Visited a hire company that rents paving machinery to contractors. They want a hydraulic clamp that hangs from a compact loader, lifts a complete layer of paving stones off the pack and lays it on screeded sand. We expect 150 a year.

**Load**
- Rated load 400 kg, with a grip that holds twice that on wet, dusty concrete.
- Stones are 80 mm thick. The usual layer is 800 × 1200 mm herringbone, with gaps at its edges.
- Other layers run from 650 to 1100 mm one way and 1100 to 1200 mm the other.
- Layers come off the pack slightly loose and must be squared.

**Loader**
- The boom has a 30 mm cross pin between cheeks 55 mm apart.
- Oil is 180 to 200 bar at 25 l/min, in two reversible circuits with G1/4 hose ends. There is no electric supply.
- The clamp may weigh 320 kg.
- From the pin to the underside of the layer there may be 1400 mm, or the boom won't clear a full pack.
- The load must hang plumb with the boom tipped 25° any way, and turn without limit.
- Jolts of 1.25 times the standing load must not reach the boom as knocks.

**Laying**
- Each layer goes down close against finished paving without damaging its edge.
- Two people steer by hand, at 700 to 900 mm above the sand, with up to 300 N each.
- Gripping takes 5 s at most.
- The layer must stay held if a hose bursts, and must not drop if someone gives "open" while it hangs.

Hirers change layer size on site, with spanners at most. The clamp lives outdoors in sand, rain and cement dust, and the hire depot does the repairs.

The maker is a general steel fabricator that cuts, forms, welds and machines, with outside suppliers for castings, forgings, mouldings, extrusions, gears, springs, heat treatment, coatings and hydraulics.

# The design

**What the grip must do**

A layer held from two sides hangs on friction alone. Twice 400 kg is 7.8 kN. A 50 mm cylinder with a 25 mm rod, pulling at 150 bar, gives 15 × π/4 × (50² − 25²) = 22 kN. Friction in the moving jaw's guides takes about 2.5 kN of that. Two faces then need a friction coefficient of 7.8/39 = 0.20.

Stones vary in size, so a rigid jaw would hold only the largest. Each jaw carries twelve separate blades of 3 mm spring steel, which bend about 1.5 mm at full grip. Whether that takes up the difference between rows has to be worked out from the stones' tolerances before release.

**One cylinder, and pins for the span**

Two opposed cylinders would each need the full 22 kN, because their forces meet in the layer. One cylinder does the same work: it pulls one jaw, and the other is pinned to the frame.

Covering 650 to 1100 mm by stroke alone takes at least 450 mm. Only 400 mm lies between the cylinder's pins at the 800 mm setting. So the stroke is 200 mm, and both jaws are re-pinned in 50 mm steps. The blades then stand 570 to 1270 mm apart.

**Guides that let the jaws pass**

Each jaw slides on two 90 × 50 × 3 tubes. With the guides end to end, a fixed-jaw tube that stops at the middle when set innermost would be 350 mm further out at the widest setting, clear of a 220 mm half guide. So the tubes of both jaws pass side by side in two 120 mm square boxes, 440 mm long.

The blades grip 142 mm below the cylinder's line. That puts 22 kN × 0.142 m / 2 = 1.56 kN m into each moving tube, or 86 N/mm² at a section modulus of 18.2 cm³. The tubes run on polyethylene strips, shimmed to 1 mm of play and screwed in from outside.

The moving jaw's beam is held near its middle and loaded along 1200 mm. That gives 2.9 kN m on a welded channel of 16.5 cm³: 176 N/mm² in S355, without the bolted jaw plate's help.

**Squaring the sides**

Two arms must press on the layer's sides, then swing up out of the way through 159°. A cylinder on a crank would be 79.5° from its best angle at each end and keep 18% of its torque there. A rack on an 18-tooth, module 4 pinion keeps it all, and needs 36 mm × 2.78 rad = 100 mm of stroke.

The 40 mm cylinder pushes 18.8 kN. On a 36 mm radius that is 679 N m, or 3.4 kN at the fingers. The teeth also press the shaft down with 18.85 × tan 20° = 6.9 kN, so its two bronze bushes see √(22.2² + 6.9²) kN / (2 × 30 × 19 mm²) = 20 N/mm². The pinion is hobbed, the rack is milled, and both are hardened.

Each arm unit telescopes in a cross tube and is set by a 16 mm spindle, for 960 to 1440 mm between the fingers.

**Coming down beside finished paving**

Blades can't go down between the new row and the old. Two pairs of rollers therefore land on the finished paving and carry the fixed jaw with its blade tips 3 mm above the surface. The layer's edge is then about 42 mm above the sand.

A bar pushes it down. Two springs of 5.4 N/mm, compressed 115 mm, start with 1.24 kN. A 22 mm cylinder lifts the bar again, at 33 bar. Screw jacks move the rollers ±40 mm.

**Hanging, turning and jolts**

Two crossed pins give ±30° each way. The bought rotator is rated 10 kN and 450 N m. A full layer of 1.1 × 1.2 m has 400 × (1.1² + 1.2²) / 12 = 88 kg m² of inertia, and the clamp, at a radius of about 0.5 m, adds some 70. Reaching 90°/s in one second then takes 250 N m.

A rigid hanger would pass every jolt on. Four springs of 33 N/mm carry the frame, and two 25 mm rods guide it. The full load leaves 20 mm of travel, worth another 2.6 kN on 6.35 kN, so the stop is met at 1.41 times the standing load. The rotator sits on a carriage that is re-pinned in 40 mm steps, because the centre of mass moves with the span.

**Oil as the only logic**

On "close", the push-off bar lifts first, the arms close at 50 bar and the jaw at 70 bar. A relief valve limits the grip to 80 to 150 bar. Every cylinder has a pilot-operated check valve.

On "open" in the air, only the arms rise. The jaw's release passes a valve that a guide rod opens in the last 8 mm of the suspension's travel, which a clamp that hangs still doesn't reach, even empty.

Four hoses come from the boom. Two turn the rotator; two pass through its shaft and run in a sleeved bow to the manifold. Eight short hoses serve the cylinders. Those to the arms end in fittings that travel in slots in the cross tube.

**Making 150 a year**

This volume pays for no dies or moulds. Tubes are sawn, plates laser-cut and folded, pins turned, and the manifold milled from aluminium. Holes near folds are drilled after folding. Weldments are zinc plated, so closed tubes get drain holes and tapped threads are masked. Blades and fingers are cut from hardened strip; the blades are blackened, the fingers zinc coated without pickling.

Rotator, cylinders, valves, rollers, rail channel and lock pins are bought.

**Putting it together and keeping it running**

The frame gets its strips and main cylinder first. The jaws slide in from both ends, then the arm units, which are built on the bench. Manifold, bridge, sprung head, rotator and handles follow. The depot can change blades, strips and fingers with spanners, and the arm shafts have grease nipples.

**Check against the brief**

- Rated 400 kg: met for the static strength of jaw channel and rotator, with 176 N/mm² in the jaw channel against a yield strength of 355, and 1.25 × 683 kg × 9.81 = 8.4 kN on the 10 kN rotator. Fatigue of the jaws' welds, which take the full grip at every layer, must be worked out before release; the whole clamp is still to be proof-loaded.
- Twice the load on wet concrete: to be tested; it needs a friction coefficient of 0.20 at 150 bar.
- Layers 650 to 1100 mm: met for the jaws' span, 570 to 1270 mm, but missed for squaring the widest. At the fixed jaw's outermost setting its tubes keep only 155 mm on their strips, at about 5.5 N/mm² on average and more at the edges, so wear there is to be tested. The side rails cover 770 mm of an 1100 mm layer; longer rail ends must be drawn to square and hold its outer stones. Below 800 mm, rail ends must be unscrewed.
- Layers 1100 to 1200 mm: met, 960 to 1440 mm.
- Squaring: to be tested with loose layers.
- Mass 320 kg: met by an estimate of 283 kg, still to be weighed. I aimed for 250 kg.
- Pin to underside 1400 mm: met, 1230 mm with the suspension on its stop.
- Boom pin and supply: met, with a 50 mm wide clevis, G1/4 ports and nothing electric.
- Tipping 25°: met, 30°. Endless turning: met.
- Jolts of 1.25: met, 1.41.
- Close laying: to be tested. The bar follows the first 27 mm of the 42 mm drop; the rest is free fall. If that chips edges, the bar needs 15 mm more stroke.
- Handholds: met, 815 mm high. 300 N on the bar's far corner, 386 mm from a leg, gives 138 N/mm² if one loop tube takes it all, against 235 for S235.
- Gripping in 5 s: met, about 3.4 s for full strokes at 10 l/min.
- Burst hose: met by the check valves; creep is to be tested.
- "Open" while hanging: missed for the usual layer. The jaw stays shut, but the arms rise, and a herringbone layer with gaps has stones that the jaw's force doesn't cross. It must be carried with the arms down and landed before "open" is given. Beside a finished row the lowered fingers would strike it, so before any clamp goes to hirers it must come with rubber blocks that fill the gaps tightly and let the jaw's force cross every stone; their hold with the arms up is to be tested. How the blocks stay up in gaps that are open at the layer's edge, and how they come out of the laid layer, has still to be worked out. The model doesn't have these blocks yet. For closed layers it is met at rest; a rebound on rough ground, which could reach the valve, is to be tested.
- Site changes with spanners at most: met, with pins, knobs and hexagons of 13 to 24 mm.
- Outdoor life and depot repairs: to be tested in wet sand and cement dust, then by taking an arm unit apart with the depot's tools.

design.py (build123d, millimetres) builds the pieces and their assembly, and ends with product, the parts list, where each made piece names the folder of its shop programs. Its other words: bodies: what moves as one, the first standing still; joins: how the copies of a body hold; joints: a tree, each at 0 in the pose drawn; stops: copies that meet at the end of a range; loops: pins that close a linkage; couples: gears, screws, belts and cables; followers: pushed along until they touch; springs: their two ends; order: each copy with the way it comes from, and how far; show: about six seconds of the product at work; stands: false if it is held, hung or bolted down; mounted: what a wall, door or bench holds; part_of: the larger machine; carries: the load of its use; yearly: how many are made in a year; spec: the ratings, loads, sizes and flows of such a product; drives: what moves each axis; tools: tool points with their payload; harnesses: wires and cables with their ends, holds and runs, cut to length. Part 1 of 4:

FILE: design.py
"""Hydraulic paving stone clamp with rotator, sprung suspension, side arms and push-off bar."""

import math

from build123d import *

# X is the main gripping direction (bedding side +X, laying side -X), Y runs along the jaws.
# Heights count from the underside of the layer.

# ---- Standard parts, by thread
FLATS = {6: 10, 8: 13, 10: 16, 12: 18, 16: 24}
BOLT_HEAD = {6: 4, 8: 5.3, 10: 6.4, 12: 7.5, 16: 10}
NUT_HEIGHT = {8: 6.8, 10: 8.4, 12: 10.8, 16: 14.8}
CAP_HEAD = {6: 10, 8: 13, 10: 16}
CLEAR = {6: 6.6, 8: 9, 10: 11, 12: 13, 16: 17}
PITCH = {6: 1, 8: 1.25, 10: 1.5, 12: 1.75, 16: 2}
THIN_NUT = 8
WASHER = {10: (20, 10.5, 2), 12: (24, 13, 2.5)}  # ISO 7089: outside, bore, thickness
SUNK_HEAD, COUNTERSINK = 17.9, 18  # ISO 10642 M8
WELD_NUT = {10: (17, 8), 12: (19, 10)}  # DIN 929, across flats and high
PORT, PORT_PITCH, PORT_DEPTH = 13.16, 1.337, 12  # G1/4, ISO 228
STUD_DEPTH = 14  # full thread for the 12 mm stud of a DIN 908 plug and the 13 mm stem of an EN 837 gauge
FITTING, FITTING_FLATS, FERRULE, FITTING_NECK = 34, 19, 18, 34
FIT = 0.2  # play a side where pieces are set into each other for welding
PIN_PLAY = 0.3
LINCH, LINCH_HEAD, CLIP_R, CLIP_WIRE = 6, 10, 20, 2.5
DRAIN, VENT = 8, 5  # holes that let the plating bath out of welded tubes

# ---- Layer
HALF_STONE, STONE_H = 100, 80
COLUMNS, ROWS = 8, 12
LAYER_X, LAYER_Y = COLUMNS * HALF_STONE / 2, ROWS * HALF_STONE / 2

# ---- Frame
SLIDE_Z = 184
GUIDE, GUIDE_WALL, GUIDE_X, GUIDE_Y = 120, 4, 220, 270
GUIDE_TOP, GUIDE_IN, GUIDE_OUT = SLIDE_Z + GUIDE / 2, GUIDE_Y - GUIDE / 2, GUIDE_Y + GUIDE / 2
GUIDE_WEB_T, GUIDE_WEB_H = 3, GUIDE - 2 * (GUIDE_WALL + FIT)
WELD_SLOTS, WELD_SLOT_W, WELD_SLOT_L, WELD_SLOT_PITCH = 5, 4, 64, 90
STRIP_L, STRIP_W, STRIP_T, STRIP_X, STRIP_SCREW = 208, 49, 9, 106, 35
STRIP_Y = (GUIDE_WEB_T + STRIP_W) / 2
SHIM_T = 1.5  # picked from 0.5 to 3 mm when the jaws are fitted, for 1 mm of play
SHIM_W = STRIP_W - 6  # room for the roots of the plug welds
INSERT_D, INSERT_L, STRIP_SCREW_L = 7, 5, 10
RIB_W, RIB_TOP, RIB_LEAD = 1.5, 20, (6, 0.5)
TIE, TIE_WALL, TIE_X, TIE_COLLAR = 70, 5, -178, 10
CRADLE_X, CRADLE_T, CRADLE_H, CRADLE_GAP = 160, 8, 20, 0.5
SOCKET, SOCKET_WALL, SOCKET_L = 40, 4, 80
CROSS, CROSS_WALL, CROSS_Y, CROSS_Z = 80, 4, 320, 302
CROSS_W = 100  # room for a side beam and both tails
CROSS_TOP = CROSS_Z + CROSS / 2
PORT_SLOT = 22
SADDLE_T, SADDLE_X, SADDLE_Y, SADDLE_L = 8, 62, 314, 82
GIB_YS, GIB_Z, GIB_L = [254, 304], 325, 35
GIB_PLATE_T, GIB_PLATE_X, GIB_PLATE_Y, TOP_GIB_L = 10, 54, 240, 30
TOP_GIBS = [(-39, 254), (-39, 308), (24, 280)]  # two bear on the tail, one on the beam
LUG_T, LUG_Y, LUG_X, LUG_BOTTOM, LUG_TOP = 8, 192, 100, 322, 412
LUG_HOLE_Z, LUG_HOLE_PITCH = 396, 36
WING_BOLTS = [(72, 344), (85, 369)]

# ---- Main jaws
JAW_L, JAW_T, JAW_TOP, JAW_CORNER, JAW_BEND = 1200, 10, 240, 50, 23
KNEE_X, KNEE_Z, LIP, LIP_ANGLE = 447, 124, 45, 28
BLADES, BLADE_PITCH, BLADE_W, BLADE_H, BLADE_T = 12, 100, 98, 86, 3
BLADE_BOLT_DOWN, BLADE_BOLT_PITCH = 27, 50
BLADE_REACH = (KNEE_X - LAYER_X - BLADE_T * math.cos(math.radians(LIP_ANGLE))) / math.sin(math.radians(LIP_ANGLE))
JAW_BOLT_L, JAW_WASHER_T = 45, 3
JAW_BOLTS = [-430, -200, -100, 0, 100, 200, 430]
JAW_HOLES = [-540, -320, 320, 540]
SLIDE_W, SLIDE_H, SLIDE_WALL, SLIDE_L = 50, 90, 3, 630
SLIDE_CAP_T, SLIDE_CAP_IN, SLIDE_CAP_CORNER = 4, 3, 8
CHANNEL_L, CHANNEL_TAPER, CHANNEL_END, BEDDING_FLANGE, LAYING_FLANGE = 1010, 150, 30, 74, 82
RELIEF_L, RELIEF_END = 70, 22
JAW_WEB_T, FLANGE_T, PACKING_T = 12, 6, 3
JAW_WEB_H, WEB_X = SLIDE_H + 2 * PACKING_T, KNEE_X - JAW_WEB_T
CHANNEL_TOP, CHANNEL_BOTTOM = SLIDE_Z + JAW_WEB_H / 2 + FLANGE_T, SLIDE_Z - JAW_WEB_H / 2 - FLANGE_T
BEDDING_Y, LAYING_Y = 241, 299  # 1 mm from the rib and 2 mm from the steel wall; slides and guides are welded in matched fixtures
SETTING_PITCH, SETTING_H, SETTING_T, SETTING_Y, SETTING_TAIL = 50, 50, 8, 33, 200
BAR, BAR_WALL, BAR_PIN = 30, 3, 12
SPAN_Y, SPAN_Z, SPAN_L, SPAN_PIN_X = GUIDE_OUT + SOCKET / 2, 155, 570, -180
SPAN_OUT, SPAN_IN = 250, 100
BAR_STOP, BAR_STOP_L = 8, 40
SPAN_STOPS = [SPAN_PIN_X - (SOCKET_L + BAR_STOP) / 2 - SPAN_IN, SPAN_PIN_X + (SOCKET_L + BAR_STOP) / 2 + SPAN_OUT]
MAIN_BORE, MAIN_ROD, MAIN_BARREL, MAIN_PIN, MAIN_EYE = 50, 25, 60, 20, 40
SETTING_STOP_Y, SETTING_STOP_Z, SETTING_STOP_L = 28, 16, 16
SETTING_STOP_X = -SETTING_PITCH - math.sqrt((MAIN_EYE + BAR_STOP) ** 2 / 4 - SETTING_STOP_Z ** 2)
MAIN_BASE_X, MAIN_EYE_X, MAIN_FRONT_X, MAIN_PORT_X, MAIN_PORT_Z = -120, 280, 220, 40, 234
GAUGE_X, GAUGE_LEAN, GAUGE_SEAT, GAUGE_STEM, GAUGE_D = 195, 30, 42, 13, 50
JAW_CLOSE, JAW_OPEN = 30, 170

# ---- Depth stops and disc feet
SPINDLE = 16
POST_L, POST_NUT_T, SPINDLE_HEAD, SPINDLE_SEAT, SPINDLE_DOWN = 80, 16, 24, 10, 14
POST_SKIRT, POST_GUIDE_T = 40, 6  # a foot's post reaches down to a second bearing for its spindle
BAIL_WIRE, BAIL_L, BAIL_X, BAIL_TIP, BAIL_BEND, BAIL_PIVOT = 4, 68, 17.5, 14, 6, 17
BAIL_CRANK = (BAR + BAIL_WIRE + FIT) / 2
FOOT_X, FOOT_Y, FOOT_Z, FOOT_POST_Z = 222, GUIDE_IN - SOCKET / 2, SLIDE_Z, 184
FOOT_BAR_L, FOOT_PITCH, FOOT_TRAVEL, DISC, DISC_T = 180, 40, 80, 90, 8
FOOT_PIN_X, FOOT_STOP = FOOT_X - BAR / 2 - SOCKET_L / 2, SOCKET_L + FOOT_TRAVEL + BAR_STOP / 2
PLUNGER_H, PLUNGER_STROKE = 20, 10
STOP_X, STOP_Y, STOP_POST_Z, STOP_PAD = -385, 290, 274, 30
COLUMN, COLUMN_WALL, COLUMN_L = 40, 4, 60
COLUMN_X = STOP_X - (COLUMN - BAR) / 2 + COLUMN_WALL  # the post is welded against one wall

# ---- Roller jacks
JACK_X, JACK_D, JACK_WALL, JACK_BOTTOM, JACK_TOP = -660, 48, 3.5, 170, 420
ARM_W, ARM_H, ARM_WALL, ARM_Z = 30, 50, 3, 273
GUSSET_T, GUSSET_L, GUSSET_TOP = 6, 70, 335
LEG_D, LEG_WALL, LEG_BOTTOM, LEG_TOP = 40, 3, 78, 330
JACK_TRAVEL, JACK_KEY, JACK_KEY_Z = 40, 10, 190
LEG_SLOT, LEG_SLOT_L = JACK_KEY + 2 * FIT, JACK_KEY + 2 * JACK_TRAVEL
CAP_T, CAP_SPIGOT, COLLAR_T = 8, 10, 6
JACK_SPINDLE_Z, JACK_SPINDLE_L, JACK_THREAD = 270, 185, 120
HUB_D, HUB_L, HUB_Z, HUB_PIN_Z, CRANK_PIN = 28, 56, JACK_TOP + CAP_T + FIT, 442, 5
CRANK_D, CRANK_Z, CRANK_KNEE, CRANK_R, CRANK_DROP, GRIP_L = 12, 473, 55, 116, 95, 40
# The rollers land on the paving already laid and keep the laying jaw's blades just above it; the push-off bar takes that edge down to the sand.
ROLLER_D, ROLLER_W, ROLLER_HUB, AXLE, AXLE_Z = 125, 34, 42, 20, 100
AXLE_L = LEG_D + 2 * ROLLER_HUB + 8

# ---- Push-off device
PUSH_X, PUSH_TOP, PUSH_W, PUSH_H, PUSH_WALL, PUSH_Y, PUSH_STROKE = -343, 138, 40, 25, 3, 435, 60
EXTENSION_L, EXTENSION_W, EXTENSION_H, KNOB_Y, KNOB_L = 220, 25, 15, 418, 70
EXTENSION_TOP = PUSH_TOP - PUSH_H + PUSH_WALL + EXTENSION_H
ROD, PUSH_ROD_Y, PUSH_ACCESS = 20, 185, 18
DECK_T, DECK_BACK, DECK_FRONT, DECK_Y = 8, -425, -313, 207
DECK_TOP = CHANNEL_TOP + DECK_T
SLEEVE_D, SLEEVE_L, SLEEVE_BORE = 32, 30, 26
ROD_PLAY = 0.7  # two rods run side by side in welded sleeves
YOKE_T, YOKE_PIN_Z, YOKE_EAR, YOKE_MID_Z, YOKE_PIN = 8, 372, 20, 444, 8
BLOCK_X, BLOCK_Y, BLOCK_H, BLOCK_SCREW, BLOCK_ROD = 60, 80, 112, 30, 22
BLOCK_PORT_X, BLOCK_PORT_Z = 16, [45, 79]  # lift and pilot
PUSH_SPRING_D, PUSH_SPRING_WIRE, PUSH_SPRING_COILS, PUSH_SPRING_FREE = 50, 5, 13, 212
SPRING_SEAT_T, SPRING_SEAT_L, SPRING_SEAT_D, SPRING_SEAT_BORE, SPRING_SEAT_LEAD = 3, 50, 39, 20.5, 3
PUSH_SPRING_Z = PUSH_TOP + SPRING_SEAT_T

# ---- Side units
SIDE_TRAVEL = 120
BEAM, BEAM_WALL, BEAM_Y = 70, 4, 125
BEAM_ASIDE, BEAM_DROP = 1, (CROSS - BEAM) / 2 - CROSS_WALL - FIT  # it lies on the cross tube's floor, shifted toward its tail
TAIL_T, TAIL_Y, TAIL_WINDOW, TAIL_WINDOWS = 6, 5, (80, 28), [270, 380]
SHAFT_Y, SHAFT_Z, SHAFT, SHAFT_L, SHAFT_PLAY = 500, 255, 30, 250, 0.06
MODULE, TEETH, FACE, BACKLASH, PRESSURE_ANGLE = 4, 18, 40, 0.2, 20
PINION_R, PINION_L, PINION_HUB = MODULE * TEETH / 2, 69, 48
KEY_W, KEY_H, KEY_L, KEY_SEAT, KEY_TOP = 8, 7, 63, 4, 18.3  # DIN 6885 A
RACK_Y, RACK_L, RACK_H, RACK_GAPS = 438, 202, 30, range(-2, 11)
RACK_Z = SHAFT_Z + PINION_R
RACK_TOP = RACK_Z - MODULE + RACK_H
PAD_T, PAD_SCREW_X, PAD_Y = 8, 26, 505
HOUSING_IN, HOUSING_T, HOUSING_BACK, HOUSING_FRONT, HOUSING_BOTTOM = 35, 15, 456, 535, 195
HOUSING_X, HOUSING_TOP = HOUSING_IN + HOUSING_T, RACK_TOP + 0.1 + PAD_T
BACK_T, BACK_TOP, ROOF_T, FLOOR_T, GATE_T = 6, 345, 8, 4, 6
COVER_T, COVER_BULGE, COVER_TOP = 2, 14, 283
BROW_W, BROW_L, BROW_T = 82, 16, 4
FRONT_SCREW_X, FRONT_SCREW_Z, GATE_SCREW_Z = HOUSING_IN + HOUSING_T / 2, [207, 273], 306
BUSH_D, BUSH_BORE, BUSH_PRESS, BUSH_FLANGE, BUSH_FLANGE_T = 38, SHAFT + 0.12, 0.08, 58, 4
NIPPLE, NIPPLE_DEPTH, GREASE_WAY = 6, 8, 5
LEVER_X, LEVER_T, LEVER_W, LEVER_ANGLE = 136, 12, 36, 35
LEVER_HUB_D, LEVER_HUB_X, LEVER_HUB_L, LEVER_PIN, LEVER_PIN_L, LEVER_PIN_XS = 42, 54.5, 94, 10, 45, [76, 106]
SHOE_T, SHOE_W, SHOE_BOTTOM, SHOE_TOP, SHOE_BOLT, SHOE_BOLT_Z = 8, 148, 116, 184, 23, 138
SHOE_CAP_T, SHOE_CAP_W, SHOE_RIB_T, SHOE_RIB_X = 6, 42, 6, 192
RAIL_L, RAIL_H, RAIL_D, RAIL_WALL, RAIL_SLOT, RAIL_Z = 540, 40, 25, 2.5, 18, 106
RAIL_END_L, RAIL_GAP = 113, 2
RAIL_SPLIT = (RAIL_L + RAIL_GAP) / 2
RAIL_RISE = 30  # the rail is raised in the shoes' slots for a deeper grip
RAIL_BACK = LAYER_Y - RAIL_D
RAIL_SCREWS, NUT_BAR_L, NUT_BAR_H, NUT_BAR_T = [-36, -12, 12, 36], 100, 30, 8
BRACKET_T, BRACKET_TOP, BRACKET_W = 8, 150, 104
END_PLATE = [(212, 180), (352, 140)]
SHOE_Y = RAIL_BACK - BRACKET_T - SHOE_T
FINGER_W, FINGER_TIP, FINGER_T, FINGER_Z, FINGER_PLATE_T = 46, 28, 3, 28, 5
FINGERS = [[-240, -50, 50, 150], [-350, -46, 38, 229, 317]]
ARM_CLOSE, ARM_OPEN = 4, 155
SIDE_BORE, SIDE_ROD, SIDE_BARREL, SIDE_BLOCK = 40, 20, 50, 56
SIDE_PIN, SIDE_PIN_PRESS, SIDE_PIN_CHAMFER, SIDE_PIN_Y, SIDE_PORTS, SIDE_FRONT_Y = 20, 0.05, 0.4, 152, [141, 175], 338
WIDTH_Z, WIDTH_NUT_X, WIDTH_NUT_Y, WIDTH_NUT_T, WIDTH_TAIL, WIDTH_HEAD = 365, 20, 304, 16, 173, 40
WIDTH_STOP = 6
WIDTH_STOP_Y = WIDTH_NUT_Y - SIDE_TRAVEL - WIDTH_STOP / 2
EAR_Y, EAR_T = 480, 10
EAR_FLOAT = 1.5  # the ear rises and sinks so far without bending the spindle
WIDTH_HEAD_Y = EAR_Y + EAR_T + FIT

# ---- Handles
HANDLE_X, HANDLE_Z, HANDLE_D, HANDLE_WALL, HANDLE_BEND, HANDLE_LEAN = 110, 318, 32, 2.5, 90, 14
HANDLE_CORNER_Y, PLUG_T, PLUG_L = 313, 4, 22
RUNG_D, RUNG_WALL = 22, 2
RUNG_UP, LOOP_START, CLIP_UP, SOCKET_UP, WEB_UP, LOOP_UP = 170, 250, 290, 320, 385, 461  # along the leg
LOOP_D, LOOP_WALL, LOOP_BEND, LOOP_RISE, LOOP_REACH = 26, 2, 65, 11, 258
LOOP_LAYING, LOOP_BEDDING = 290, 215
WEB_T, WEB_BEND, WEB_REACH, WEB_HOLE, WEB_HOLE_X, WEB_HOLE_UP = 2, 60, 125, 6, 82, 14

# ---- Bridge, struts and head
STRUT_X, STRUT_GAP = 170, 42
STRUT_TOP, STRUT_FOOT = (160, 824), (220, 482)
STRUT_L = math.dist(STRUT_TOP, STRUT_FOOT)
STRUT_LEAN = math.degrees(math.atan2(STRUT_FOOT[0] - STRUT_TOP[0], STRUT_TOP[1] - STRUT_FOOT[1]))
SPRING_D, SPRING_WIRE, SPRING_COILS, SPRING_L, SPRING_FREE = 56, 7.5, 8.5, 135, 166
SPRING_START = (STRUT_L - SPRING_L) / 2
HOOK_WIRE, HOOK_R, HOOK_CURL, HOOK_TAIL, HOOK_ASIDE, HOOK_SEAT = 6, 17, 9, 12, 3.1, 1.8
BOBBIN_D, BOBBIN_BORE, BOBBIN_GROOVE = 35, 12.5, 13
SAG, RISE = 38, 30
GUIDE_ROD = 25
STOP_RING_D, STOP_RING_BORE, STOP_RING_T, STOP_COLLAR_T = 44, GUIDE_ROD + 1, 10, 12
WING_T = 6
WING = [(54, 360), (112, 440), (196, 440), (196, 394), (84, 326), (54, 326)]
PIER_T, PIER_LEAN, PIER_FOOT = 4, 27, (188, 441)
PIER_FLANGE = 32  # the ears beyond it are welded on, as the brake can't fold so deep a channel
PLATFORM_T, PLATFORM_TOP, PLATFORM_SKIRT, PLATFORM_BEND = 5, 632, 32, 10
PLATFORM = [(140, 112), (196, 112), (216, 48)]
BUFFER_X, BUFFER_Y, BUFFER_T = 240, 200, 20
BRIDGE_SLEEVE_D, BRIDGE_SLEEVE_BORE, BRIDGE_SLEEVE_L, BRIDGE_SLEEVE_Z, BRIDGE_BUSH_L = 40, 30, 80, 582, 20
BRIDGE_RIB_T, BRIDGE_RIB_H = 6, 40
HEAD_Z, HEAD_H, HEAD_Y, HEAD_T, HEAD_PIN, HEAD_PITCH = 730, 47, 88, 6, 14, 40
HEAD_HOLES = range(-3, 3)  # the carriage goes 80 mm toward the laying jaw, where the span grows, and 40 mm the other way
HEAD_PIN_Z, HEAD_HOLE = HEAD_Z + 24, HEAD_PIN + 0.5
HEAD_FLOOR_T, HEAD_FLOOR_LAP, HEAD_SLOT = 3, 1, 66
HORN_T, HORN_R, HORN_CAP_T, HORN_FLOOR_Z = 5, 18, 3, 734
HORN = [(97, 730), (138, 802), (160, 806), (160, 842), (90, 842), (52, 772)]
HEAD_X = STRUT_X - STRUT_GAP / 2 - HORN_T
ROD_BOSS_W, ROD_BOSS_H, ROD_PRESS = 40, 30, 0.05
GUIDE_ROD_TOP = HORN_FLOOR_Z + HORN_T + ROD_BOSS_H + 4
GUIDE_ROD_END = BRIDGE_SLEEVE_Z - SAG - STOP_RING_T
SHORT_TAIL, LONG_TAIL = 36, 45
CARRIAGE_T, CARRIAGE_L, CARRIAGE_Y, CARRIAGE_TOP, CARRIAGE_BEND = 6, 120, HEAD_Y - 1, 784, 8
CARRIAGE_RIB_T, CARRIAGE_RIB_H = 8, 40
NECK_D, NECK_TOP, NECK_PIN, NECK_PIN_PLAY, NECK_PIN_Z = 60, 826, 20, 0.1, 806
NECK_BOTTOM = PLATFORM_TOP + BUFFER_T + RISE

# ---- Rotator and hanger
ROTATOR_D, ROTATOR_Z, ROTATOR_H, ROTATOR_SHAFT = 120, 856, 84, 40
OUTLET_X, OUTLET_Y, OUTLET_Z = 30, 17, 841
INLET_ANGLE, INLET_R, INLET_Y, INLET_Z = 45, 62, 17, [953, 923]
THROTTLE_OUT, THROTTLE_L, THROTTLE_W, THROTTLE_STEM = 85, 50, 26, 22
TILT_Z, TILT_PIN, TILT_EYE, TILT_EYE_T = 1005, 25, 36, 40
TILT_SPACER_D, TILT_SPACER_WALL = 34, 4
SWING_Z, SWING_PIN, SWING_EYE, STEM_T, SWING = 1125, 20, 25, 25, 30
STEM_BUSH = 26  # DIN 1498
SWING_RISE = math.sin(math.radians(SWING)) + math.cos(math.radians(SWING))
FORK_T, FORK_W, FORK_IN, FORK_BEND = 10, 70, 52, 23  # the tightest bend that 10 mm S355 bears
FORK_ROOF = TILT_Z + TILT_EYE * SWING_RISE
CLEVIS, CLEVIS_CORNER, CLEVIS_BOTTOM, CLEVIS_TOP, CARRIER_PIN, CARRIER_Z = 50, 4, 1100, 1222, 30, 1192  # top
PIN_HEAD_T = 6
KEEPER_WIRE, KEEPER_HOLE, KEEPER_HEAD, KEEPER_UP, KEEPER_DOWN = 6, 7, 25, 22.5, 55

# ---- Manifold
SEAT_T = 10
MANIFOLD_X, MANIFOLD_Y, MANIFOLD_H = 100, 50, 80
MANIFOLD_Z = CROSS_TOP + SEAT_T
MANIFOLD_TOP = MANIFOLD_Z + MANIFOLD_H
GALLERY, NOSE_BORE, RISER, RISER_Y, GALLERY_Y, LOW_Z, HIGH_Z = 9, 8, 6, 11, 33, 370, 404
VALVE, VALVE_PITCH, VALVE_X, VALVE_NOSE = 20, 1.5, 65, 14  # cavities M20 x 1.5
VALVE_L, VALVE_LAND, VALVE_ROOM, VALVE_SEAT, REAMING = 33, 5, 23, 34, 0.3
DRILL_POINT = 140
VALVE_MOUTH, VALVE_LEAD, VALVE_CONE = 22.6, 18, 30  # cones for the O-ring and for the nose seal
REGULATOR_L = 36
LANDING_X, LANDING_Y, LANDING_H, LANDING_SCREW = (45, 100), (-14, 47), 20, 13
LANDING_PIVOT, LANDING_ROLLER, LANDING_STROKE, LANDING_SWING = (92, 442), 20, 8, 16
MANIFOLD_SCREW_X, SPACER_X, SPACER_Y, SPACER_D, SPACER_WALL, TOP_THREAD = 22, 35, 37, 12, 2.5, 17
ROOF_X, ROOF_Y, ROOF_CROWN, ROOF_Z, ROOF_FALL, ROOF_SHEET = 140, 180, 85, 464, 14, 2
PRESSURE = 15  # N/mm2
FLOW = 10  # l/min behind the flow regulators
PAYLOAD = 400  # kg


# ======== Modelling aids
WAYS = {"+X": (1, 0, 0), "-X": (-1, 0, 0), "+Y": (0, 1, 0), "-Y": (0, -1, 0), "+Z": (0, 0, 1), "-Z": (0, 0, -1)}
ACROSS = {"+X": "+Y", "-X": "-Y", "+Y": "-X", "-Y": "+X", "+Z": "+X", "-Z": "+X"}
UP = (Align.CENTER, Align.CENTER, Align.MIN)
DOWN = (Align.CENTER, Align.CENTER, Align.MAX)
PAIR = (1, -1)
X_WAYS, Y_WAYS = list(zip(PAIR, ("+X", "-X"))), list(zip(PAIR, ("+Y", "-Y")))


def sin(degrees):
    return math.sin(math.radians(degrees))


def cos(degrees):
    return math.cos(math.radians(degrees))


def tan(degrees):
    return math.tan(math.radians(degrees))


def at(x=0, y=0, z=0, axis="+Z", across=None):
    """A place whose own z runs along axis; on a level axis its own y points up."""
    return Location(Plane((x, y, z), x_dir=WAYS[across or ACROSS[axis]], z_dir=WAYS[axis]))


def mirrored(half):
    """A whole outline from its right half."""
    return half + [(-p[0], *p[1:]) for p in reversed(half)]


def outline(points, radius=0):
    """A plate's outline; a third number rounds that corner, radius rounds the others."""
    with BuildSketch() as sketch:
        turn = sum(a[0] * b[1] - b[0] * a[1] for a, b in zip(points, points[1:] + points[:1]))
        Polygon(*[p[:2] for p in (points if turn > 0 else points[::-1])], align=None)
        for p in points:
            if corner := p[2] if len(p) > 2 else radius:
                fillet(sketch.vertices().sort_by_distance((p[0], p[1], 0))[0], corner)
    return sketch.sketch


def folded(line, thickness, radius):
    """The section of a folded sheet that lies to the left of line, with that inner bend radius."""
    points = [Vector(*p) for p in line]
    ways = [(b - a).normalized() for a, b in zip(points, points[1:])]
    near, far = [], []
    for p, before, after in zip(points, ways[:1] + ways, ways + ways[-1:]):
        q = p + Vector(0, 0, 1).cross(before + after) * (thickness / (1 + before.dot(after)))
        turn = before.cross(after).Z
        radii = (0, 0) if abs(turn) < 1e-9 else (radius + thickness, radius) if turn > 0 else (radius, radius + thickness)
        near.append((p.X, p.Y, radii[0]))
        far.append((q.X, q.Y, radii[1]))
    return outline(near + far[::-1])


def box_section(width, height, wall):
    with BuildSketch() as sketch:
        RectangleRounded(width, height, 2 * wall)
        RectangleRounded(width - 2 * wall, height - 2 * wall, wall, mode=Mode.SUBTRACT)
    return sketch.sketch


def ring(outer, inner=0):
    with BuildSketch() as sketch:
        Circle(outer / 2)
        if inner:
            Circle(inner / 2, mode=Mode.SUBTRACT)
    return sketch.sketch


def hexagon(flats):
    with BuildSketch() as sketch:
        RegularPolygon(flats / 2, 6, major_radius=False)
    return sketch.sketch


def boss(d, length, *places):
    """Adds a round from each place along its axis."""
    with Locations(*places):
        Cylinder(d / 2, length, align=UP)


def through(d, length, *places):
    """Cuts a hole that reaches half its length to either side of each place."""
    with Locations(*places):
        Cylinder(d / 2, length, mode=Mode.SUBTRACT)


def blind(d, depth, *places):
    """Cuts a hole into the face that each place stands on."""
    with Locations(*places):
        Cylinder(d / 2, depth, align=DOWN, mode=Mode.SUBTRACT)


def tapped(d, depth, *places, pitch=None):
    """Cuts a blind thread whose core hole runs three pitches deeper."""
    pitch = pitch or PITCH[d]
    blind(d, depth, *places)
    blind(core(d, pitch), depth + 3 * pitch, *places)


def core(d, pitch):
    """The tapping drill of a thread."""
    return round(d - pitch + 0.01, 1)


def cone(d, small, half_angle, *places):
    """Cuts a countersink or lead-in that narrows from d to small."""
    with Locations(*places):
        Cone(small / 2, d / 2, (d - small) / 2 / tan(half_angle), align=DOWN, mode=Mode.SUBTRACT)


def rims(part, d, *heights):
    """The circular edges of that diameter at those heights."""
    return [e for e in part.edges().filter_by(GeomType.CIRCLE) if abs(e.radius - d / 2) < 0.001 and any(abs(e.arc_center.Z - z) < 0.001 for z in heights)]


def bent_line(points, radius):
    with BuildLine() as line:
        FilletPolyline(*points, radius=radius)
    return line.wire()


def bent(path, d, wall=0):
    """Wire or tube along a path."""
    with BuildPart() as part:
        sweep(Plane(path @ 0, z_dir=path % 0) * ring(d, wall and d - 2 * wall), path=path)
    return part.part


def make_ring(outer, inner, height):
    """Rods, discs, washers, spacers, spring pins, and coil springs at their fitted length."""
    with BuildPart() as part:
        extrude(ring(outer, inner), height)
    return part.part


# ======== Frame
WELD_SLOT_XS = [(i - (WELD_SLOTS - 1) / 2) * WELD_SLOT_PITCH for i in range(WELD_SLOTS)]


def make_guide_tube():
    """The slots in its top and bottom are filled flush by the plug welds of the web."""
    with BuildPart() as part:
        extrude(box_section(GUIDE, GUIDE, GUIDE_WALL), GUIDE_X, both=True)
        through(CLEAR[6], GUIDE, *[at(u * STRIP_Y, 0, s * STRIP_X + t * STRIP_SCREW, "+Y") for s in PAIR for t in PAIR for u in PAIR])
        with BuildSketch(Plane.ZX):
            with Locations(*[(x, 0) for x in WELD_SLOT_XS]):
                SlotOverall(WELD_SLOT_L, WELD_SLOT_W)
        extrude(amount=GUIDE / 2, both=True, mode=Mode.SUBTRACT)
    return part.part


def make_guide_web():
    """Stands between the two slide tubes and ties the guide's top to its bottom, which they pry apart."""
    with BuildPart() as part:
        Box(2 * GUIDE_X, GUIDE_WEB_H, GUIDE_WEB_T)
    return part.part


def make_wear_strip():
    """Ultra-high molecular weight polyethylene; carries a slide tube, and a rib with lead-ins keeps it off the guide's web."""
    with BuildPart() as part:
        Box(STRIP_L, STRIP_W, STRIP_T, align=UP)
        end, back = STRIP_L / 2, -STRIP_W / 2
        extrude(outline(mirrored([(end, back), (end, back + RIB_W - RIB_LEAD[1]), (end - RIB_LEAD[0], back + RIB_W)])), RIB_TOP)
        blind(INSERT_D, INSERT_L + 1, *[at(s * STRIP_SCREW, 0, 0, "-Z") for s in PAIR])
    return part.part


def make_strip_shim():
    with BuildPart() as part:
        Box(STRIP_L, SHIM_W, SHIM_T, align=DOWN)
        through(CLEAR[6], 2 * SHIM_T, *[at(s * STRIP_SCREW) for s in PAIR])
    return part.part


def make_strip_insert():
    return make_ring(INSERT_D, 6, -INSERT_L)


def make_tie_tube():
    with BuildPart() as part:
        extrude(box_section(TIE, TIE, TIE_WALL), GUIDE_IN, both=True)
        blind(DRAIN, TIE_WALL, *[at(0, -TIE / 2, s * (GUIDE_IN - 25), "-Y") for s in PAIR])
    return part.part


def make_cylinder_lug():
    """A collar round the tie tube, so that the pull enters all four of its walls."""
    with BuildPart() as part:
        tie, half = TIE_X - MAIN_BASE_X, TIE / 2 + TIE_COLLAR
        with BuildSketch():
            add(outline([(tie - half, -half), (tie + half, -half), (24, -20), (24, 20), (tie + half, half), (tie - half, half)], 20))
            with Locations((tie, 0)):
                RectangleRounded(TIE + 2 * FIT, TIE + 2 * FIT, 2 * TIE_WALL, mode=Mode.SUBTRACT)
        extrude(amount=SETTING_T / 2, both=True)
        through(MAIN_PIN + PIN_PLAY, SETTING_T, at())
    return part.part


def make_cradle():
    """Keeps the main cylinder level while the setting pin is out."""
    with BuildPart() as part:
        Box(CRADLE_T, CRADLE_H, 2 * GUIDE_IN)
    return part.part


def make_socket():
    with BuildPart() as part:
        extrude(box_section(SOCKET, SOCKET, SOCKET_WALL), SOCKET_L / 2, both=True)
        through(BAR_PIN + PIN_PLAY, SOCKET, at(axis="+Y"))
    return part.part


SLOT_FROM, SLOT_TO = SIDE_PORTS[0] - SIDE_TRAVEL, SIDE_PORTS[1] + SIDE_TRAVEL


def make_cross_tube():
    """Guides both side beams; their hose fittings travel in its slots."""
    with BuildPart() as part:
        extrude(Plane.XZ * box_section(CROSS_W, CROSS, CROSS_WALL), CROSS_Y, both=True)
        for s in PAIR:
            with BuildSketch(Plane.YZ):
                with Locations((s * (SLOT_FROM + SLOT_TO) / 2, 0)):
                    SlotCenterToCenter(SLOT_TO - SLOT_FROM, PORT_SLOT)
            extrude(amount=-s * CROSS_W, mode=Mode.SUBTRACT)
        through(CLEAR[8], CROSS_W, *[at(0, s * y, GIB_Z - CROSS_Z, "+X") for s in PAIR for y in GIB_YS])
        blind(CLEAR[10], 2 * CROSS_WALL, *[at(s * x, s * y, CROSS / 2) for s in PAIR for x, y in TOP_GIBS])
    return part.part


def make_saddle_plate():
    with BuildPart() as part:
        top, seat, side = CROSS_TOP - GUIDE_TOP, CROSS_Z - CROSS / 2 - GUIDE_TOP, CROSS_W / 2 + FIT
        extrude(outline(mirrored([(SADDLE_X, 0), (SADDLE_X, top, 5), (side, top), (side, seat, 2 * CROSS_WALL)])), SADDLE_T)
    return part.part


GIB_HOLES = [at(y - SADDLE_Y + SADDLE_L, GIB_Z - CROSS_Z) for y in GIB_YS]


def make_saddle_cheek():
    with BuildPart() as part:
        inner = SADDLE_Y - SADDLE_L
        with BuildSketch():
            add(outline([(0, GUIDE_TOP - CROSS_Z), (SADDLE_L, GUIDE_TOP - CROSS_Z), (SADDLE_L, CROSS / 2), (0, CROSS / 2, 5)]))
            SlotCenterToCenter(2 * (SLOT_TO - inner), PORT_SLOT, mode=Mode.SUBTRACT)
        extrude(amount=SADDLE_T / 2, both=True)
        through(8, SADDLE_T, *GIB_HOLES)
    return part.part


def make_gib_plate():
    """Closes the saddle round the mouth of the cross tube, and carries the screws that hold the side beam down."""
    with BuildPart() as part:
        notch = WIDTH_NUT_X + FIT
        extrude(outline(mirrored([(GIB_PLATE_X, GIB_PLATE_Y, 5), (GIB_PLATE_X, CROSS_Y, 5), (notch, CROSS_Y), (notch, WIDTH_NUT_Y)])), GIB_PLATE_T)
        through(10, 2 * GIB_PLATE_T, *[at(x, y) for x, y in TOP_GIBS])
    return part.part


def make_width_nut():
    with BuildPart() as part:
        extrude(outline(mirrored([(WIDTH_NUT_X, CROSS_TOP - WIDTH_Z), (WIDTH_NUT_X, 18, 10)])), WIDTH_NUT_T)
        through(SPINDLE, 2 * WIDTH_NUT_T, at())
    return part.part


def make_lug_plate():
    """Straddles the cross tube and carries the bridge; the upper holes take sling chains."""
    with BuildPart() as part:
        side = CROSS_W / 2 + FIT
        half = [(16, WIDTH_Z + 16, 12), (16, CROSS_TOP), (side, CROSS_TOP, 8), (side, LUG_BOTTOM), (84, LUG_BOTTOM, 5), (LUG_X, LUG_BOTTOM + 16, 5), (LUG_X, LUG_TOP, 8)]
        extrude(outline(mirrored([(p[0], p[1] - CROSS_TOP, *p[2:]) for p in half])), LUG_T)
        through(12, 2 * LUG_T, *[at((i - 1.5) * LUG_HOLE_PITCH, LUG_HOLE_Z - CROSS_TOP) for i in range(4)])
        through(CLEAR[10], 2 * LUG_T, *[at(s * x, z - CROSS_TOP) for s in PAIR for x, z in WING_BOLTS])
    return part.part


MANIFOLD_SCREWS = [at(s * MANIFOLD_SCREW_X, s * GALLERY_Y / 2) for s in PAIR]


def make_manifold_seat():
    with BuildPart() as part:
        extrude(outline(mirrored([(32, -MANIFOLD_Y), (32, MANIFOLD_Y)]), 4), SEAT_T)
        through(8, 2 * SEAT_T, *MANIFOLD_SCREWS)
    return part.part


# ======== Main jaws
LIP_FRAME = Rot(0, LIP_ANGLE, 0)
BLADE_YS = [(i - (BLADES - 1) / 2) * BLADE_PITCH for i in range(BLADES)]
BLADE_BOLT_YS = [y + s * BLADE_BOLT_PITCH / 2 for y in BLADE_YS for s in (-1, 1)]


def make_jaw_plate():
    """Origin in the inner corner of the fold."""
    with BuildPart() as part:
        top = JAW_TOP - KNEE_Z
        extrude(Plane.XZ * folded([(0, top), (0, 0), (-LIP * sin(LIP_ANGLE), -LIP * cos(LIP_ANGLE))], JAW_T, JAW_BEND), JAW_L / 2, both=True)
        fillet(part.edges().filter_by(Axis.X).group_by(Axis.Z)[-1], JAW_CORNER)
        through(CLEAR[12], 3 * JAW_T, *[at(0, y, SLIDE_Z - KNEE_Z, "+X") for y in JAW_BOLTS])
        through(16, 3 * JAW_T, *[at(0, y, SLIDE_Z - KNEE_Z, "+X") for y in JAW_HOLES])
        through(CLEAR[10], 3 * JAW_T, *[LIP_FRAME * at(0, y, -BLADE_BOLT_DOWN, "+X") for y in BLADE_BOLT_YS])
    return part.part


def make_blade():
    with BuildPart() as part:
        extrude(outline(mirrored([(BLADE_W / 2, 0), (BLADE_W / 2, BLADE_H)]), 2), BLADE_T)
        through(CLEAR[10], 2 * BLADE_T, *[at(s * BLADE_BOLT_PITCH / 2, BLADE_REACH - BLADE_BOLT_DOWN) for s in PAIR])
    return part.part


def make_jaw_web():
    """The back of the welded channel that a jaw plate is bolted to."""
    with BuildPart() as part:
        Box(CHANNEL_L, JAW_WEB_H, JAW_WEB_T, align=UP)
        through(CLEAR[12], 2 * JAW_WEB_T, *[at(y) for y in JAW_BOLTS])
    return part.part


def flange_outline(width):
    """Origin over the web's outer face; it tapers toward both ends."""
    end = CHANNEL_L / 2
    return outline(mirrored([(end, 0), (end, CHANNEL_END), (end - CHANNEL_TAPER, width)]))


def make_bedding_flange():
    with BuildPart() as part:
        extrude(flange_outline(BEDDING_FLANGE), FLANGE_T)
    return part.part


def make_lower_bedding_flange():
    """Its ends are cut back, so that the side rails pass the closed jaw at the narrowest side span."""
    with BuildPart() as part:
        end = CHANNEL_L / 2
        extrude(outline(mirrored([(end, 0), (end, RELIEF_END), (end - RELIEF_L, RELIEF_END), (end - CHANNEL_TAPER, BEDDING_FLANGE)])), FLANGE_T)
    return part.part


def make_laying_flange():
    with BuildPart() as part:
        extrude(flange_outline(LAYING_FLANGE), FLANGE_T)
        through(SPINDLE + 2, 2 * FLANGE_T, *[at(s * STOP_Y, KNEE_X + STOP_X) for s in PAIR])
        through(PUSH_SPRING_D + 6, 2 * FLANGE_T, *[at(s * PUSH_ROD_Y, KNEE_X + PUSH_X) for s in PAIR])  # room for the push-off springs
    return part.part


def make_slide_packing():
    """Ties a flange to its own slide tube, and leaves the other jaw's tubes room between the flanges."""
    with BuildPart() as part:
        Box(LAYING_FLANGE - JAW_WEB_T, SLIDE_W, PACKING_T, align=(Align.MIN, Align.CENTER, Align.CENTER))
        through(SPINDLE + 2, PACKING_T, at(WEB_X + STOP_X, STOP_Y - LAYING_Y))
    return part.part


def make_bedding_slide():
    with BuildPart() as part:
        extrude(box_section(SLIDE_W, SLIDE_H, SLIDE_WALL), SLIDE_L)
    return part.part


def make_laying_slide():
    with BuildPart() as part:
        extrude(box_section(SLIDE_W, SLIDE_H, SLIDE_WALL), SLIDE_L)
        through(SPINDLE + 2, SLIDE_H, at(STOP_Y - LAYING_Y, 0, WEB_X + STOP_X, "+Y"))
    return part.part


def make_slide_cap():
    """Keeps the tail of a slide tube square where it bears on the strip; the cut corners vent and drain the tube."""
    with BuildPart() as part:
        inset = 2 * (SLIDE_WALL + FIT)
        Box(SLIDE_W - inset, SLIDE_H - inset, SLIDE_CAP_T, align=DOWN)
        chamfer(part.edges().filter_by(Axis.Z), SLIDE_CAP_CORNER)
    return part.part


def make_setting_bar():
    """Origin in the hole that is pinned to the main cylinder."""
    with BuildPart() as part:
        tail, web, half = SETTING_TAIL - MAIN_EYE_X, WEB_X - MAIN_EYE_X, SETTING_H / 2
        extrude(outline([(tail, -half, 12), (web, -half), (web, half), (tail, half, 12)]), SETTING_T / 2, both=True)
        through(MAIN_PIN + PIN_PLAY, SETTING_T, *[at(i * SETTING_PITCH) for i in range(-1, 3)])
        through(BAR_STOP, SETTING_T, at(SETTING_STOP_X, SETTING_STOP_Z))
    return part.part


def make_span_bar():
    with BuildPart() as part:
        extrude(box_section(BAR, BAR, BAR_WALL), SPAN_L)
        through(BAR_PIN + PIN_PLAY, BAR, *[at(0, 0, WEB_X + SPAN_PIN_X + step, "+Y") for step in range(-SPAN_IN, SPAN_OUT + 1, SETTING_PITCH)])
        through(BAR_STOP, BAR, *[at(0, 0, WEB_X + x, "+Y") for x in SPAN_STOPS])
    return part.part


# ======== Depth stops and disc feet
def make_foot_bar():
    with BuildPart() as part:
        extrude(box_section(BAR, BAR, BAR_WALL), FOOT_BAR_L)
        through(BAR_PIN + PIN_PLAY, BAR, *[at(0, 0, SOCKET_L / 2 + step, "+Y") for step in range(0, FOOT_TRAVEL + 1, FOOT_PITCH)])
        through(BAR_STOP, BAR, at(0, 0, FOOT_STOP, "+Y"))
    return part.part


def make_depth_post():
    with BuildPart() as part:
        extrude(box_section(BAR, BAR, BAR_WALL), POST_L)
    return part.part


def make_foot_post():
    with BuildPart() as part:
        extrude(box_section(BAR, BAR, BAR_WALL), POST_SKIRT + POST_L)
    return part.part


def make_post_guide():
    with BuildPart() as part:
        with BuildSketch():
            RectangleRounded(BAR, BAR, 2 * BAR_WALL)
            Circle((SPINDLE + PIN_PLAY) / 2, mode=Mode.SUBTRACT)
        extrude(amount=POST_GUIDE_T)
    return part.part


def make_stop_column():
    with BuildPart() as part:
        extrude(box_section(COLUMN, COLUMN, COLUMN_WALL), COLUMN_L)
    return part.part


def make_post_nut():
    with BuildPart() as part:
        with BuildSketch():
            RectangleRounded(BAR, BAR, 2 * BAR_WALL)
            Circle(SPINDLE / 2, mode=Mode.SUBTRACT)
        extrude(amount=POST_NUT_T)
    return part.part


def head_height(post_z):
    """Where the head of a depth spindle begins."""
    return post_z + POST_L + POST_NUT_T + SPINDLE_DOWN


def make_foot_spindle():
    return make_ring(SPINDLE, 0, head_height(FOOT_POST_Z) + SPINDLE_SEAT - STONE_H)


def make_stop_spindle():
    return make_ring(SPINDLE, 0, head_height(STOP_POST_Z) + SPINDLE_SEAT - STONE_H)


def make_spindle_head():
    with BuildPart() as part:
        extrude(hexagon(FLATS[16]), SPINDLE_HEAD)
        through(SPINDLE + FIT, 2 * SPINDLE_HEAD, at())
        through(BAIL_WIRE + 0.5, 2 * FLATS[16], at(0, 0, BAIL_PIVOT, "+Y"))
    return part.part


def bail_line(*tip):
    """Two upright legs that begin with tip, cranked out to a crossbar beside the post."""
    return bent_line(mirrored([*tip, (BAIL_X, 0, -BAIL_L), (BAIL_X, BAIL_CRANK, -BAIL_L - BAIL_CRANK)]), BAIL_BEND)


def make_bail():
    """Turns the spindle when raised. Folded down, its legs hang beside two flats of the square post, whose corners they can't pass."""
    return bent(bail_line((BAIL_X - BAIL_TIP, 0, 0), (BAIL_X, 0, 0)), BAIL_WIRE)


def make_foot_disc():
    return make_ring(DISC, SPINDLE, DISC_T)


def make_stop_pad():
    return make_ring(STOP_PAD, SPINDLE, DISC_T)


# ======== Roller jacks
ARM_L = COLUMN_X - COLUMN / 2 - JACK_X
ARM_COPE = 19


def make_roller_arm():
    """Origin on the axis of the post that its end is coped to."""
    with BuildPart() as part:
        extrude(Plane.YZ.offset(ARM_COPE) * box_section(ARM_W, ARM_H, ARM_WALL), ARM_L - ARM_COPE)
        through(JACK_D, ARM_H, at())
        blind(DRAIN, ARM_WALL, at(ARM_L / 2, 0, -ARM_H / 2, "-Z"))
    return part.part


def make_arm_gusset():
    """Origin where the top of the roller arm meets the column; it steps over the column to the depth post."""
    with BuildPart() as part:
        base = ARM_Z + ARM_H / 2
        step, top, post = CHANNEL_TOP + COLUMN_L - base, GUSSET_TOP - base, STOP_X - COLUMN_X + (COLUMN - BAR) / 2
        extrude(outline([(0, 0), (0, step), (post, step), (post, top), (-24, top, 10), (post - GUSSET_L, 5), (post - GUSSET_L, 0)]), GUSSET_T / 2, both=True)
    return part.part


def make_roller_post():
    with BuildPart() as part:
        extrude(ring(JACK_D, JACK_D - 2 * JACK_WALL), JACK_TOP - JACK_BOTTOM)
        blind(CLEAR[JACK_KEY], 2 * JACK_WALL, at(-JACK_D / 2, 0, JACK_KEY_Z - JACK_BOTTOM, "-X"))
    return part.part


def tube_plug(tube, wall, flange, spigot, bore):
    """A flange on z = 0 with a spigot that enters a tube below it."""
    with BuildPart() as part:
        inner = tube - 2 * wall - FIT
        Cylinder(tube / 2, flange, align=UP)
        Cylinder(inner / 2, spigot, align=DOWN)
        chamfer(rims(part, inner, -spigot), 1)
        through(bore, 2 * (flange + spigot), at())
    return part.part


def make_post_cap():
    return tube_plug(JACK_D, JACK_WALL, CAP_T, CAP_SPIGOT, SPINDLE + PIN_PLAY)


def make_leg_nut():
    return tube_plug(LEG_D, LEG_WALL, CAP_T, CAP_SPIGOT, SPINDLE)


def make_roller_leg():
    """Origin on the axle; a screw in the slot keeps the leg from turning and ends its travel."""
    with BuildPart() as part:
        extrude(Plane.XY.offset(LEG_BOTTOM - AXLE_Z) * ring(LEG_D, LEG_D - 2 * LEG_WALL), LEG_TOP - LEG_BOTTOM)
        through(AXLE + FIT, LEG_D, at(axis="+Y"))
        with BuildSketch(Plane.YZ):
            with Locations((0, JACK_KEY_Z - AXLE_Z)):
                SlotOverall(LEG_SLOT_L, LEG_SLOT, rotation=90)
        extrude(amount=-LEG_D, mode=Mode.SUBTRACT)
    return part.part


def make_roller_axle():
    with BuildPart() as part:
        Cylinder(AXLE / 2, AXLE_L)
        chamfer(part.edges().filter_by(GeomType.CIRCLE), 1)
        tapped(8, 17, at(0, 0, AXLE_L / 2), at(0, 0, -AXLE_L / 2, "-Z"))
    return part.part


def make_jack_spindle():
    with BuildPart() as part:
        Cylinder(SPINDLE / 2, JACK_SPINDLE_L, align=UP)
        through(CRANK_PIN, SPINDLE, at(0, 0, HUB_PIN_Z - JACK_SPINDLE_Z, "+Y"))
    return part.part


def make_jack_collar():
    return make_ring(HUB_D, SPINDLE + FIT, COLLAR_T)


HUB_SEAT = JACK_SPINDLE_Z + JACK_SPINDLE_L - HUB_Z + 1


def make_crank_hub():
    with BuildPart() as part:
        Cylinder(HUB_D / 2, HUB_L, align=UP)
        chamfer(part.edges().filter_by(GeomType.CIRCLE), 1)
        blind(SPINDLE + FIT, HUB_SEAT, at(axis="-Z"))
        through(CRANK_PIN, HUB_D, at(0, 0, HUB_PIN_Z - HUB_Z, "+Y"))
        through(CRANK_D + FIT, HUB_D, at(0, 0, CRANK_Z - HUB_Z, "+X"))
    return part.part


CRANK_END = CRANK_DROP + GRIP_L + 10


def crank_path():
    return bent_line([(-HUB_D / 2 - 3, 0, 0), (CRANK_KNEE, 0, 0), (CRANK_R, 0, -CRANK_DROP), (CRANK_R, 0, -CRANK_END)], 2 * CRANK_D)


def make_crank():
    return bent(crank_path(), CRANK_D)


def make_crank_grip():
    with BuildPart() as part:
        Cylinder(11, GRIP_L + 4, align=UP)
        fillet(part.edges().filter_by(GeomType.CIRCLE), 4)
        blind(0.97 * CRANK_D, GRIP_L, at(0, 0, GRIP_L + 4))
    return part.part


def make_roller():
    with BuildPart() as part:
        rim, side, hub = ROLLER_D / 2, ROLLER_W / 2, ROLLER_HUB / 2
        half = [(AXLE / 2 + 0.1, hub), (18, hub), (18, 9, 3), (rim - 12, 9, 3), (rim - 10, side), (rim, side, 4)]
        revolve(Plane.XZ * outline(half + [(p[0], -p[1], *p[2:]) for p in reversed(half)]), Axis.Z)
    return part.part

# ======== Push-off device
def make_deck():
    with BuildPart() as part:
        back, front = DECK_BACK - PUSH_X, DECK_FRONT - PUSH_X
        extrude(outline([(back, -DECK_Y), (front, -DECK_Y), (front, DECK_Y), (back, DECK_Y)], 12), DECK_T)
        through(ROD + 2, 2 * DECK_T, *[at(0, s * PUSH_ROD_Y) for s in PAIR])
        through(8, 2 * DECK_T, *[at(0, s * BLOCK_SCREW) for s in PAIR])
    return part.part


def make_guide_sleeve():
    with BuildPart() as part:
        extrude(ring(SLEEVE_D, SLEEVE_BORE), SLEEVE_L)
        chamfer(rims(part, SLEEVE_D, SLEEVE_L), 1)
    return part.part


def make_guide_bush():
    with BuildPart() as part:
        extrude(ring(SLEEVE_BORE + BUSH_PRESS, ROD + ROD_PLAY), SLEEVE_L)
        chamfer(rims(part, SLEEVE_BORE + BUSH_PRESS, 0) + rims(part, ROD + ROD_PLAY, 0), 0.5)
    return part.part


def make_push_bar():
    with BuildPart() as part:
        extrude(box_section(PUSH_W, PUSH_H, PUSH_WALL), PUSH_Y, both=True)
        blind(CLEAR[10], PUSH_WALL, *[at(0, PUSH_H / 2, s * PUSH_ROD_Y, "+Y") for s in PAIR])
        blind(PUSH_ACCESS, PUSH_WALL, *[at(0, -PUSH_H / 2, s * PUSH_ROD_Y, "-Y") for s in PAIR])  # way in for the rod screws
        blind(CLEAR[12], PUSH_WALL, *[at(0, PUSH_H / 2, s * KNOB_Y, "+Y") for s in PAIR])
    return part.part


def make_bar_extension():
    with BuildPart() as part:
        Box(EXTENSION_W, EXTENSION_H, EXTENSION_L, align=UP)
    return part.part


PUSH_ROD_L = YOKE_PIN_Z + 14 - PUSH_TOP
PUSH_SLOT_Z = YOKE_PIN_Z - YOKE_EAR - 1 - PUSH_TOP
YOKE_SLOT = YOKE_T + 0.4


def make_push_rod():
    with BuildPart() as part:
        Cylinder(ROD / 2, PUSH_ROD_L, align=UP)
        chamfer(part.edges().filter_by(GeomType.CIRCLE), 1)
        tapped(10, 20, at(axis="-Z"))
        with BuildSketch(Plane.XZ):
            with Locations((0, PUSH_ROD_L)):
                SlotCenterToCenter(2 * (PUSH_ROD_L - PUSH_SLOT_Z), YOKE_SLOT, rotation=90)
        extrude(amount=ROD, both=True, mode=Mode.SUBTRACT)
        through(YOKE_PIN, ROD, at(0, 0, YOKE_PIN_Z - PUSH_TOP, "+X"))
    return part.part


def make_yoke():
    """Origin between the two outer pins."""
    with BuildPart() as part:
        inner, outer, mid = PUSH_ROD_Y - YOKE_EAR, PUSH_ROD_Y + YOKE_EAR, YOKE_MID_Z - YOKE_PIN_Z
        half = [(48, mid - 20, 10), (66, 30, 10), (inner, 30, 18), (inner, -YOKE_EAR, 18), (outer, -YOKE_EAR, 18), (outer, 70, 55), (72, 70, 15), (48, mid + 32, 15)]
        extrude(outline(mirrored(half)), YOKE_T / 2, both=True)
        through(YOKE_PIN, YOKE_T, at(0, mid), *[at(s * PUSH_ROD_Y) for s in PAIR])
    return part.part


PUSH_PORTS = [at(BLOCK_PORT_X, -BLOCK_Y / 2, z, "-Y") for z in BLOCK_PORT_Z]


def make_push_cylinder():
    with BuildPart() as part:
        Box(BLOCK_X, BLOCK_Y, BLOCK_H, align=UP)
        chamfer(part.edges().filter_by(Axis.Z), 3)
        blind(BLOCK_ROD + 0.1, BLOCK_H - 8, at(0, 0, BLOCK_H))
        screws = [at(0, s * BLOCK_SCREW, BLOCK_H) for s in PAIR]
        blind(CLEAR[8], BLOCK_H, *screws)
        blind(15, 10, *screws)
        blind(PORT, PORT_DEPTH, *PUSH_PORTS)
    return part.part


def make_push_piston():
    """Origin on the pin of its slotted end."""
    with BuildPart() as part:
        below = YOKE_MID_Z - DECK_TOP - 8 - PUSH_STROKE
        boss(BLOCK_ROD, below + 14, at(0, 0, -below))
        with Locations((0, 0, -20)):
            Box(YOKE_SLOT, BLOCK_ROD, 40, align=UP, mode=Mode.SUBTRACT)
        through(YOKE_PIN, BLOCK_ROD, at(axis="+X"))
    return part.part


def make_clamp_knob():
    with BuildPart() as part:
        Cylinder(22, 16, align=UP)
        with PolarLocations(26, 6):
            Cylinder(8, 16, align=UP, mode=Mode.SUBTRACT)
        Cylinder(10, 14, align=DOWN)
        Cylinder(6, KNOB_L, align=DOWN)
    return part.part


# ======== Side units
BEAM_L = HOUSING_BACK - BACK_T - BEAM_Y


def make_side_beam():
    """Origin at the inner end, where a slot opens the cylinder's ports."""
    with BuildPart() as part:
        extrude(Plane.XZ * box_section(BEAM, BEAM, BEAM_WALL), -BEAM_L)
        with BuildSketch(Plane.YZ):
            with Locations((0, BEAM_DROP)):
                SlotCenterToCenter(2 * (SIDE_PORTS[1] - BEAM_Y), PORT_SLOT)
        extrude(amount=-BEAM, mode=Mode.SUBTRACT)
        through(SIDE_PIN, BEAM, at(BEAM_ASIDE, SIDE_PIN_Y - BEAM_Y))
    return part.part


def make_beam_tail():
    """Welded along the slotted side of a beam. It runs on past the beam's inner end, so 195 mm stay guided at the widest span."""
    with BuildPart() as part:
        end, half = BEAM_Y + BEAM_L, BEAM / 2
        with BuildSketch():
            add(outline([(TAIL_Y, -half, 4), (end, -half), (end, half), (TAIL_Y, half, 4)]))
            with Locations((sum(SIDE_PORTS) / 2, BEAM_DROP)):
                SlotCenterToCenter(SIDE_PORTS[1] - SIDE_PORTS[0], PORT_SLOT, mode=Mode.SUBTRACT)
            with Locations(*[(y, 0) for y in TAIL_WINDOWS]):
                SlotOverall(*TAIL_WINDOW, mode=Mode.SUBTRACT)
        extrude(amount=TAIL_T)
    return part.part


def make_anchor_pin():
    with BuildPart() as part:
        Cylinder((SIDE_PIN + SIDE_PIN_PRESS) / 2, BEAM - 2 * FIT)
        chamfer(part.edges().filter_by(GeomType.CIRCLE), SIDE_PIN_CHAMFER)
    return part.part


def make_housing_back():
    """Origin at the height of the shaft, as on the side plates of the housing."""
    with BuildPart() as part:
        with BuildSketch():
            add(outline(mirrored([(HOUSING_X, HOUSING_BOTTOM - SHAFT_Z), (HOUSING_X, BACK_TOP - SHAFT_Z, 10)])))
            with Locations((0, CROSS_Z - SHAFT_Z)):
                RectangleRounded(FACE + 4, RACK_H + 4, 3, mode=Mode.SUBTRACT)
        extrude(amount=BACK_T)
    return part.part


def make_housing_side():
    with BuildPart() as part:
        back, front, low, top = HOUSING_BACK - SHAFT_Y, HOUSING_FRONT - SHAFT_Y, HOUSING_BOTTOM - SHAFT_Z, HOUSING_TOP - SHAFT_Z
        extrude(outline([(back, low), (front, low), (front, top), (back, top)]), HOUSING_T / 2, both=True)
        through(BUSH_D, HOUSING_T, at())
        tapped(8, 12, *[at(front, z - SHAFT_Z, 0, "+X") for z in FRONT_SCREW_Z + [GATE_SCREW_Z]])
        blind(NIPPLE, NIPPLE_DEPTH, at(0, low, 0, "-Y"))
        blind(GREASE_WAY, -low, at(0, low, 0, "-Y"))
    return part.part


def make_housing_roof():
    """Origin between the screws of the rack pad."""
    with BuildPart() as part:
        extrude(outline(mirrored([(HOUSING_X - 6, HOUSING_BACK - PAD_Y), (HOUSING_X - 6, HOUSING_FRONT - PAD_Y)])), ROOF_T)
        through(CLEAR[6], 2 * ROOF_T, *[at(s * PAD_SCREW_X) for s in PAIR])
    return part.part


def make_housing_floor():
    with BuildPart() as part:
        extrude(outline(mirrored([(HOUSING_IN, HOUSING_BACK - SHAFT_Y), (HOUSING_IN, HOUSING_FRONT - SHAFT_Y)])), FLOOR_T)
        through(10, 2 * FLOOR_T, at())  # lets sand and water out
    return part.part


def make_ear_plate():
    """Stands across the housing; carries the handle and journals the width spindle at its origin."""
    with BuildPart() as part:
        ear, low, roof, step = HANDLE_X + HANDLE_D / 2, HANDLE_Z - HANDLE_D / 2 - WIDTH_Z, HOUSING_TOP + ROOF_T - WIDTH_Z, HOUSING_TOP - WIDTH_Z
        side = HOUSING_X + FIT
        half = [(side - 6, roof), (side, step), (side, low), (ear, low, 15), (ear, low + HANDLE_D - 2, 15), (40, -17, 10), (18, 17, 12)]
        extrude(outline(mirrored(half)), EAR_T)
        with BuildSketch():
            SlotCenterToCenter(2 * EAR_FLOAT, SPINDLE + PIN_PLAY, rotation=90)
        extrude(amount=EAR_T, mode=Mode.SUBTRACT)
        through(CLEAR[10], 2 * EAR_T, *[at(s * HANDLE_X, HANDLE_Z - WIDTH_Z) for s in PAIR])
    return part.part


def make_gear_cover():
    with BuildPart() as part:
        line = [(-HOUSING_X, 0), (-32, 0), (-32 + COVER_BULGE, COVER_BULGE), (32 - COVER_BULGE, COVER_BULGE), (32, 0), (HOUSING_X, 0)]
        extrude(Plane.XY.offset(HOUSING_BOTTOM - SHAFT_Z) * folded(line, COVER_T, COVER_T), COVER_TOP - HOUSING_BOTTOM)
        through(CLEAR[8], 3 * COVER_T, *[at(s * FRONT_SCREW_X, 0, z - SHAFT_Z, "+Y") for s in PAIR for z in FRONT_SCREW_Z])
    return part.part


def make_rack_gate():
    """Guides the rack sideways where it leaves the housing."""
    with BuildPart() as part:
        low, side = COVER_TOP + 1 - SHAFT_Z, FACE / 2 + 0.3
        extrude(outline(mirrored([(side, RACK_TOP + 2 - SHAFT_Z, 1), (side, low), (HOUSING_X + 3, low, 3), (HOUSING_X + 3, HOUSING_TOP + ROOF_T - SHAFT_Z, 12)])), GATE_T)
        through(CLEAR[8], 2 * GATE_T, *[at(s * FRONT_SCREW_X, GATE_SCREW_Z - SHAFT_Z) for s in PAIR])
    return part.part


def make_gate_brow():
    """Stiffens the gate over its opening, and fends off blows from the rack."""
    with BuildPart() as part:
        extrude(outline(mirrored([(BROW_W / 2, 0), (BROW_W / 2, BROW_L, 12)])), BROW_T)
    return part.part
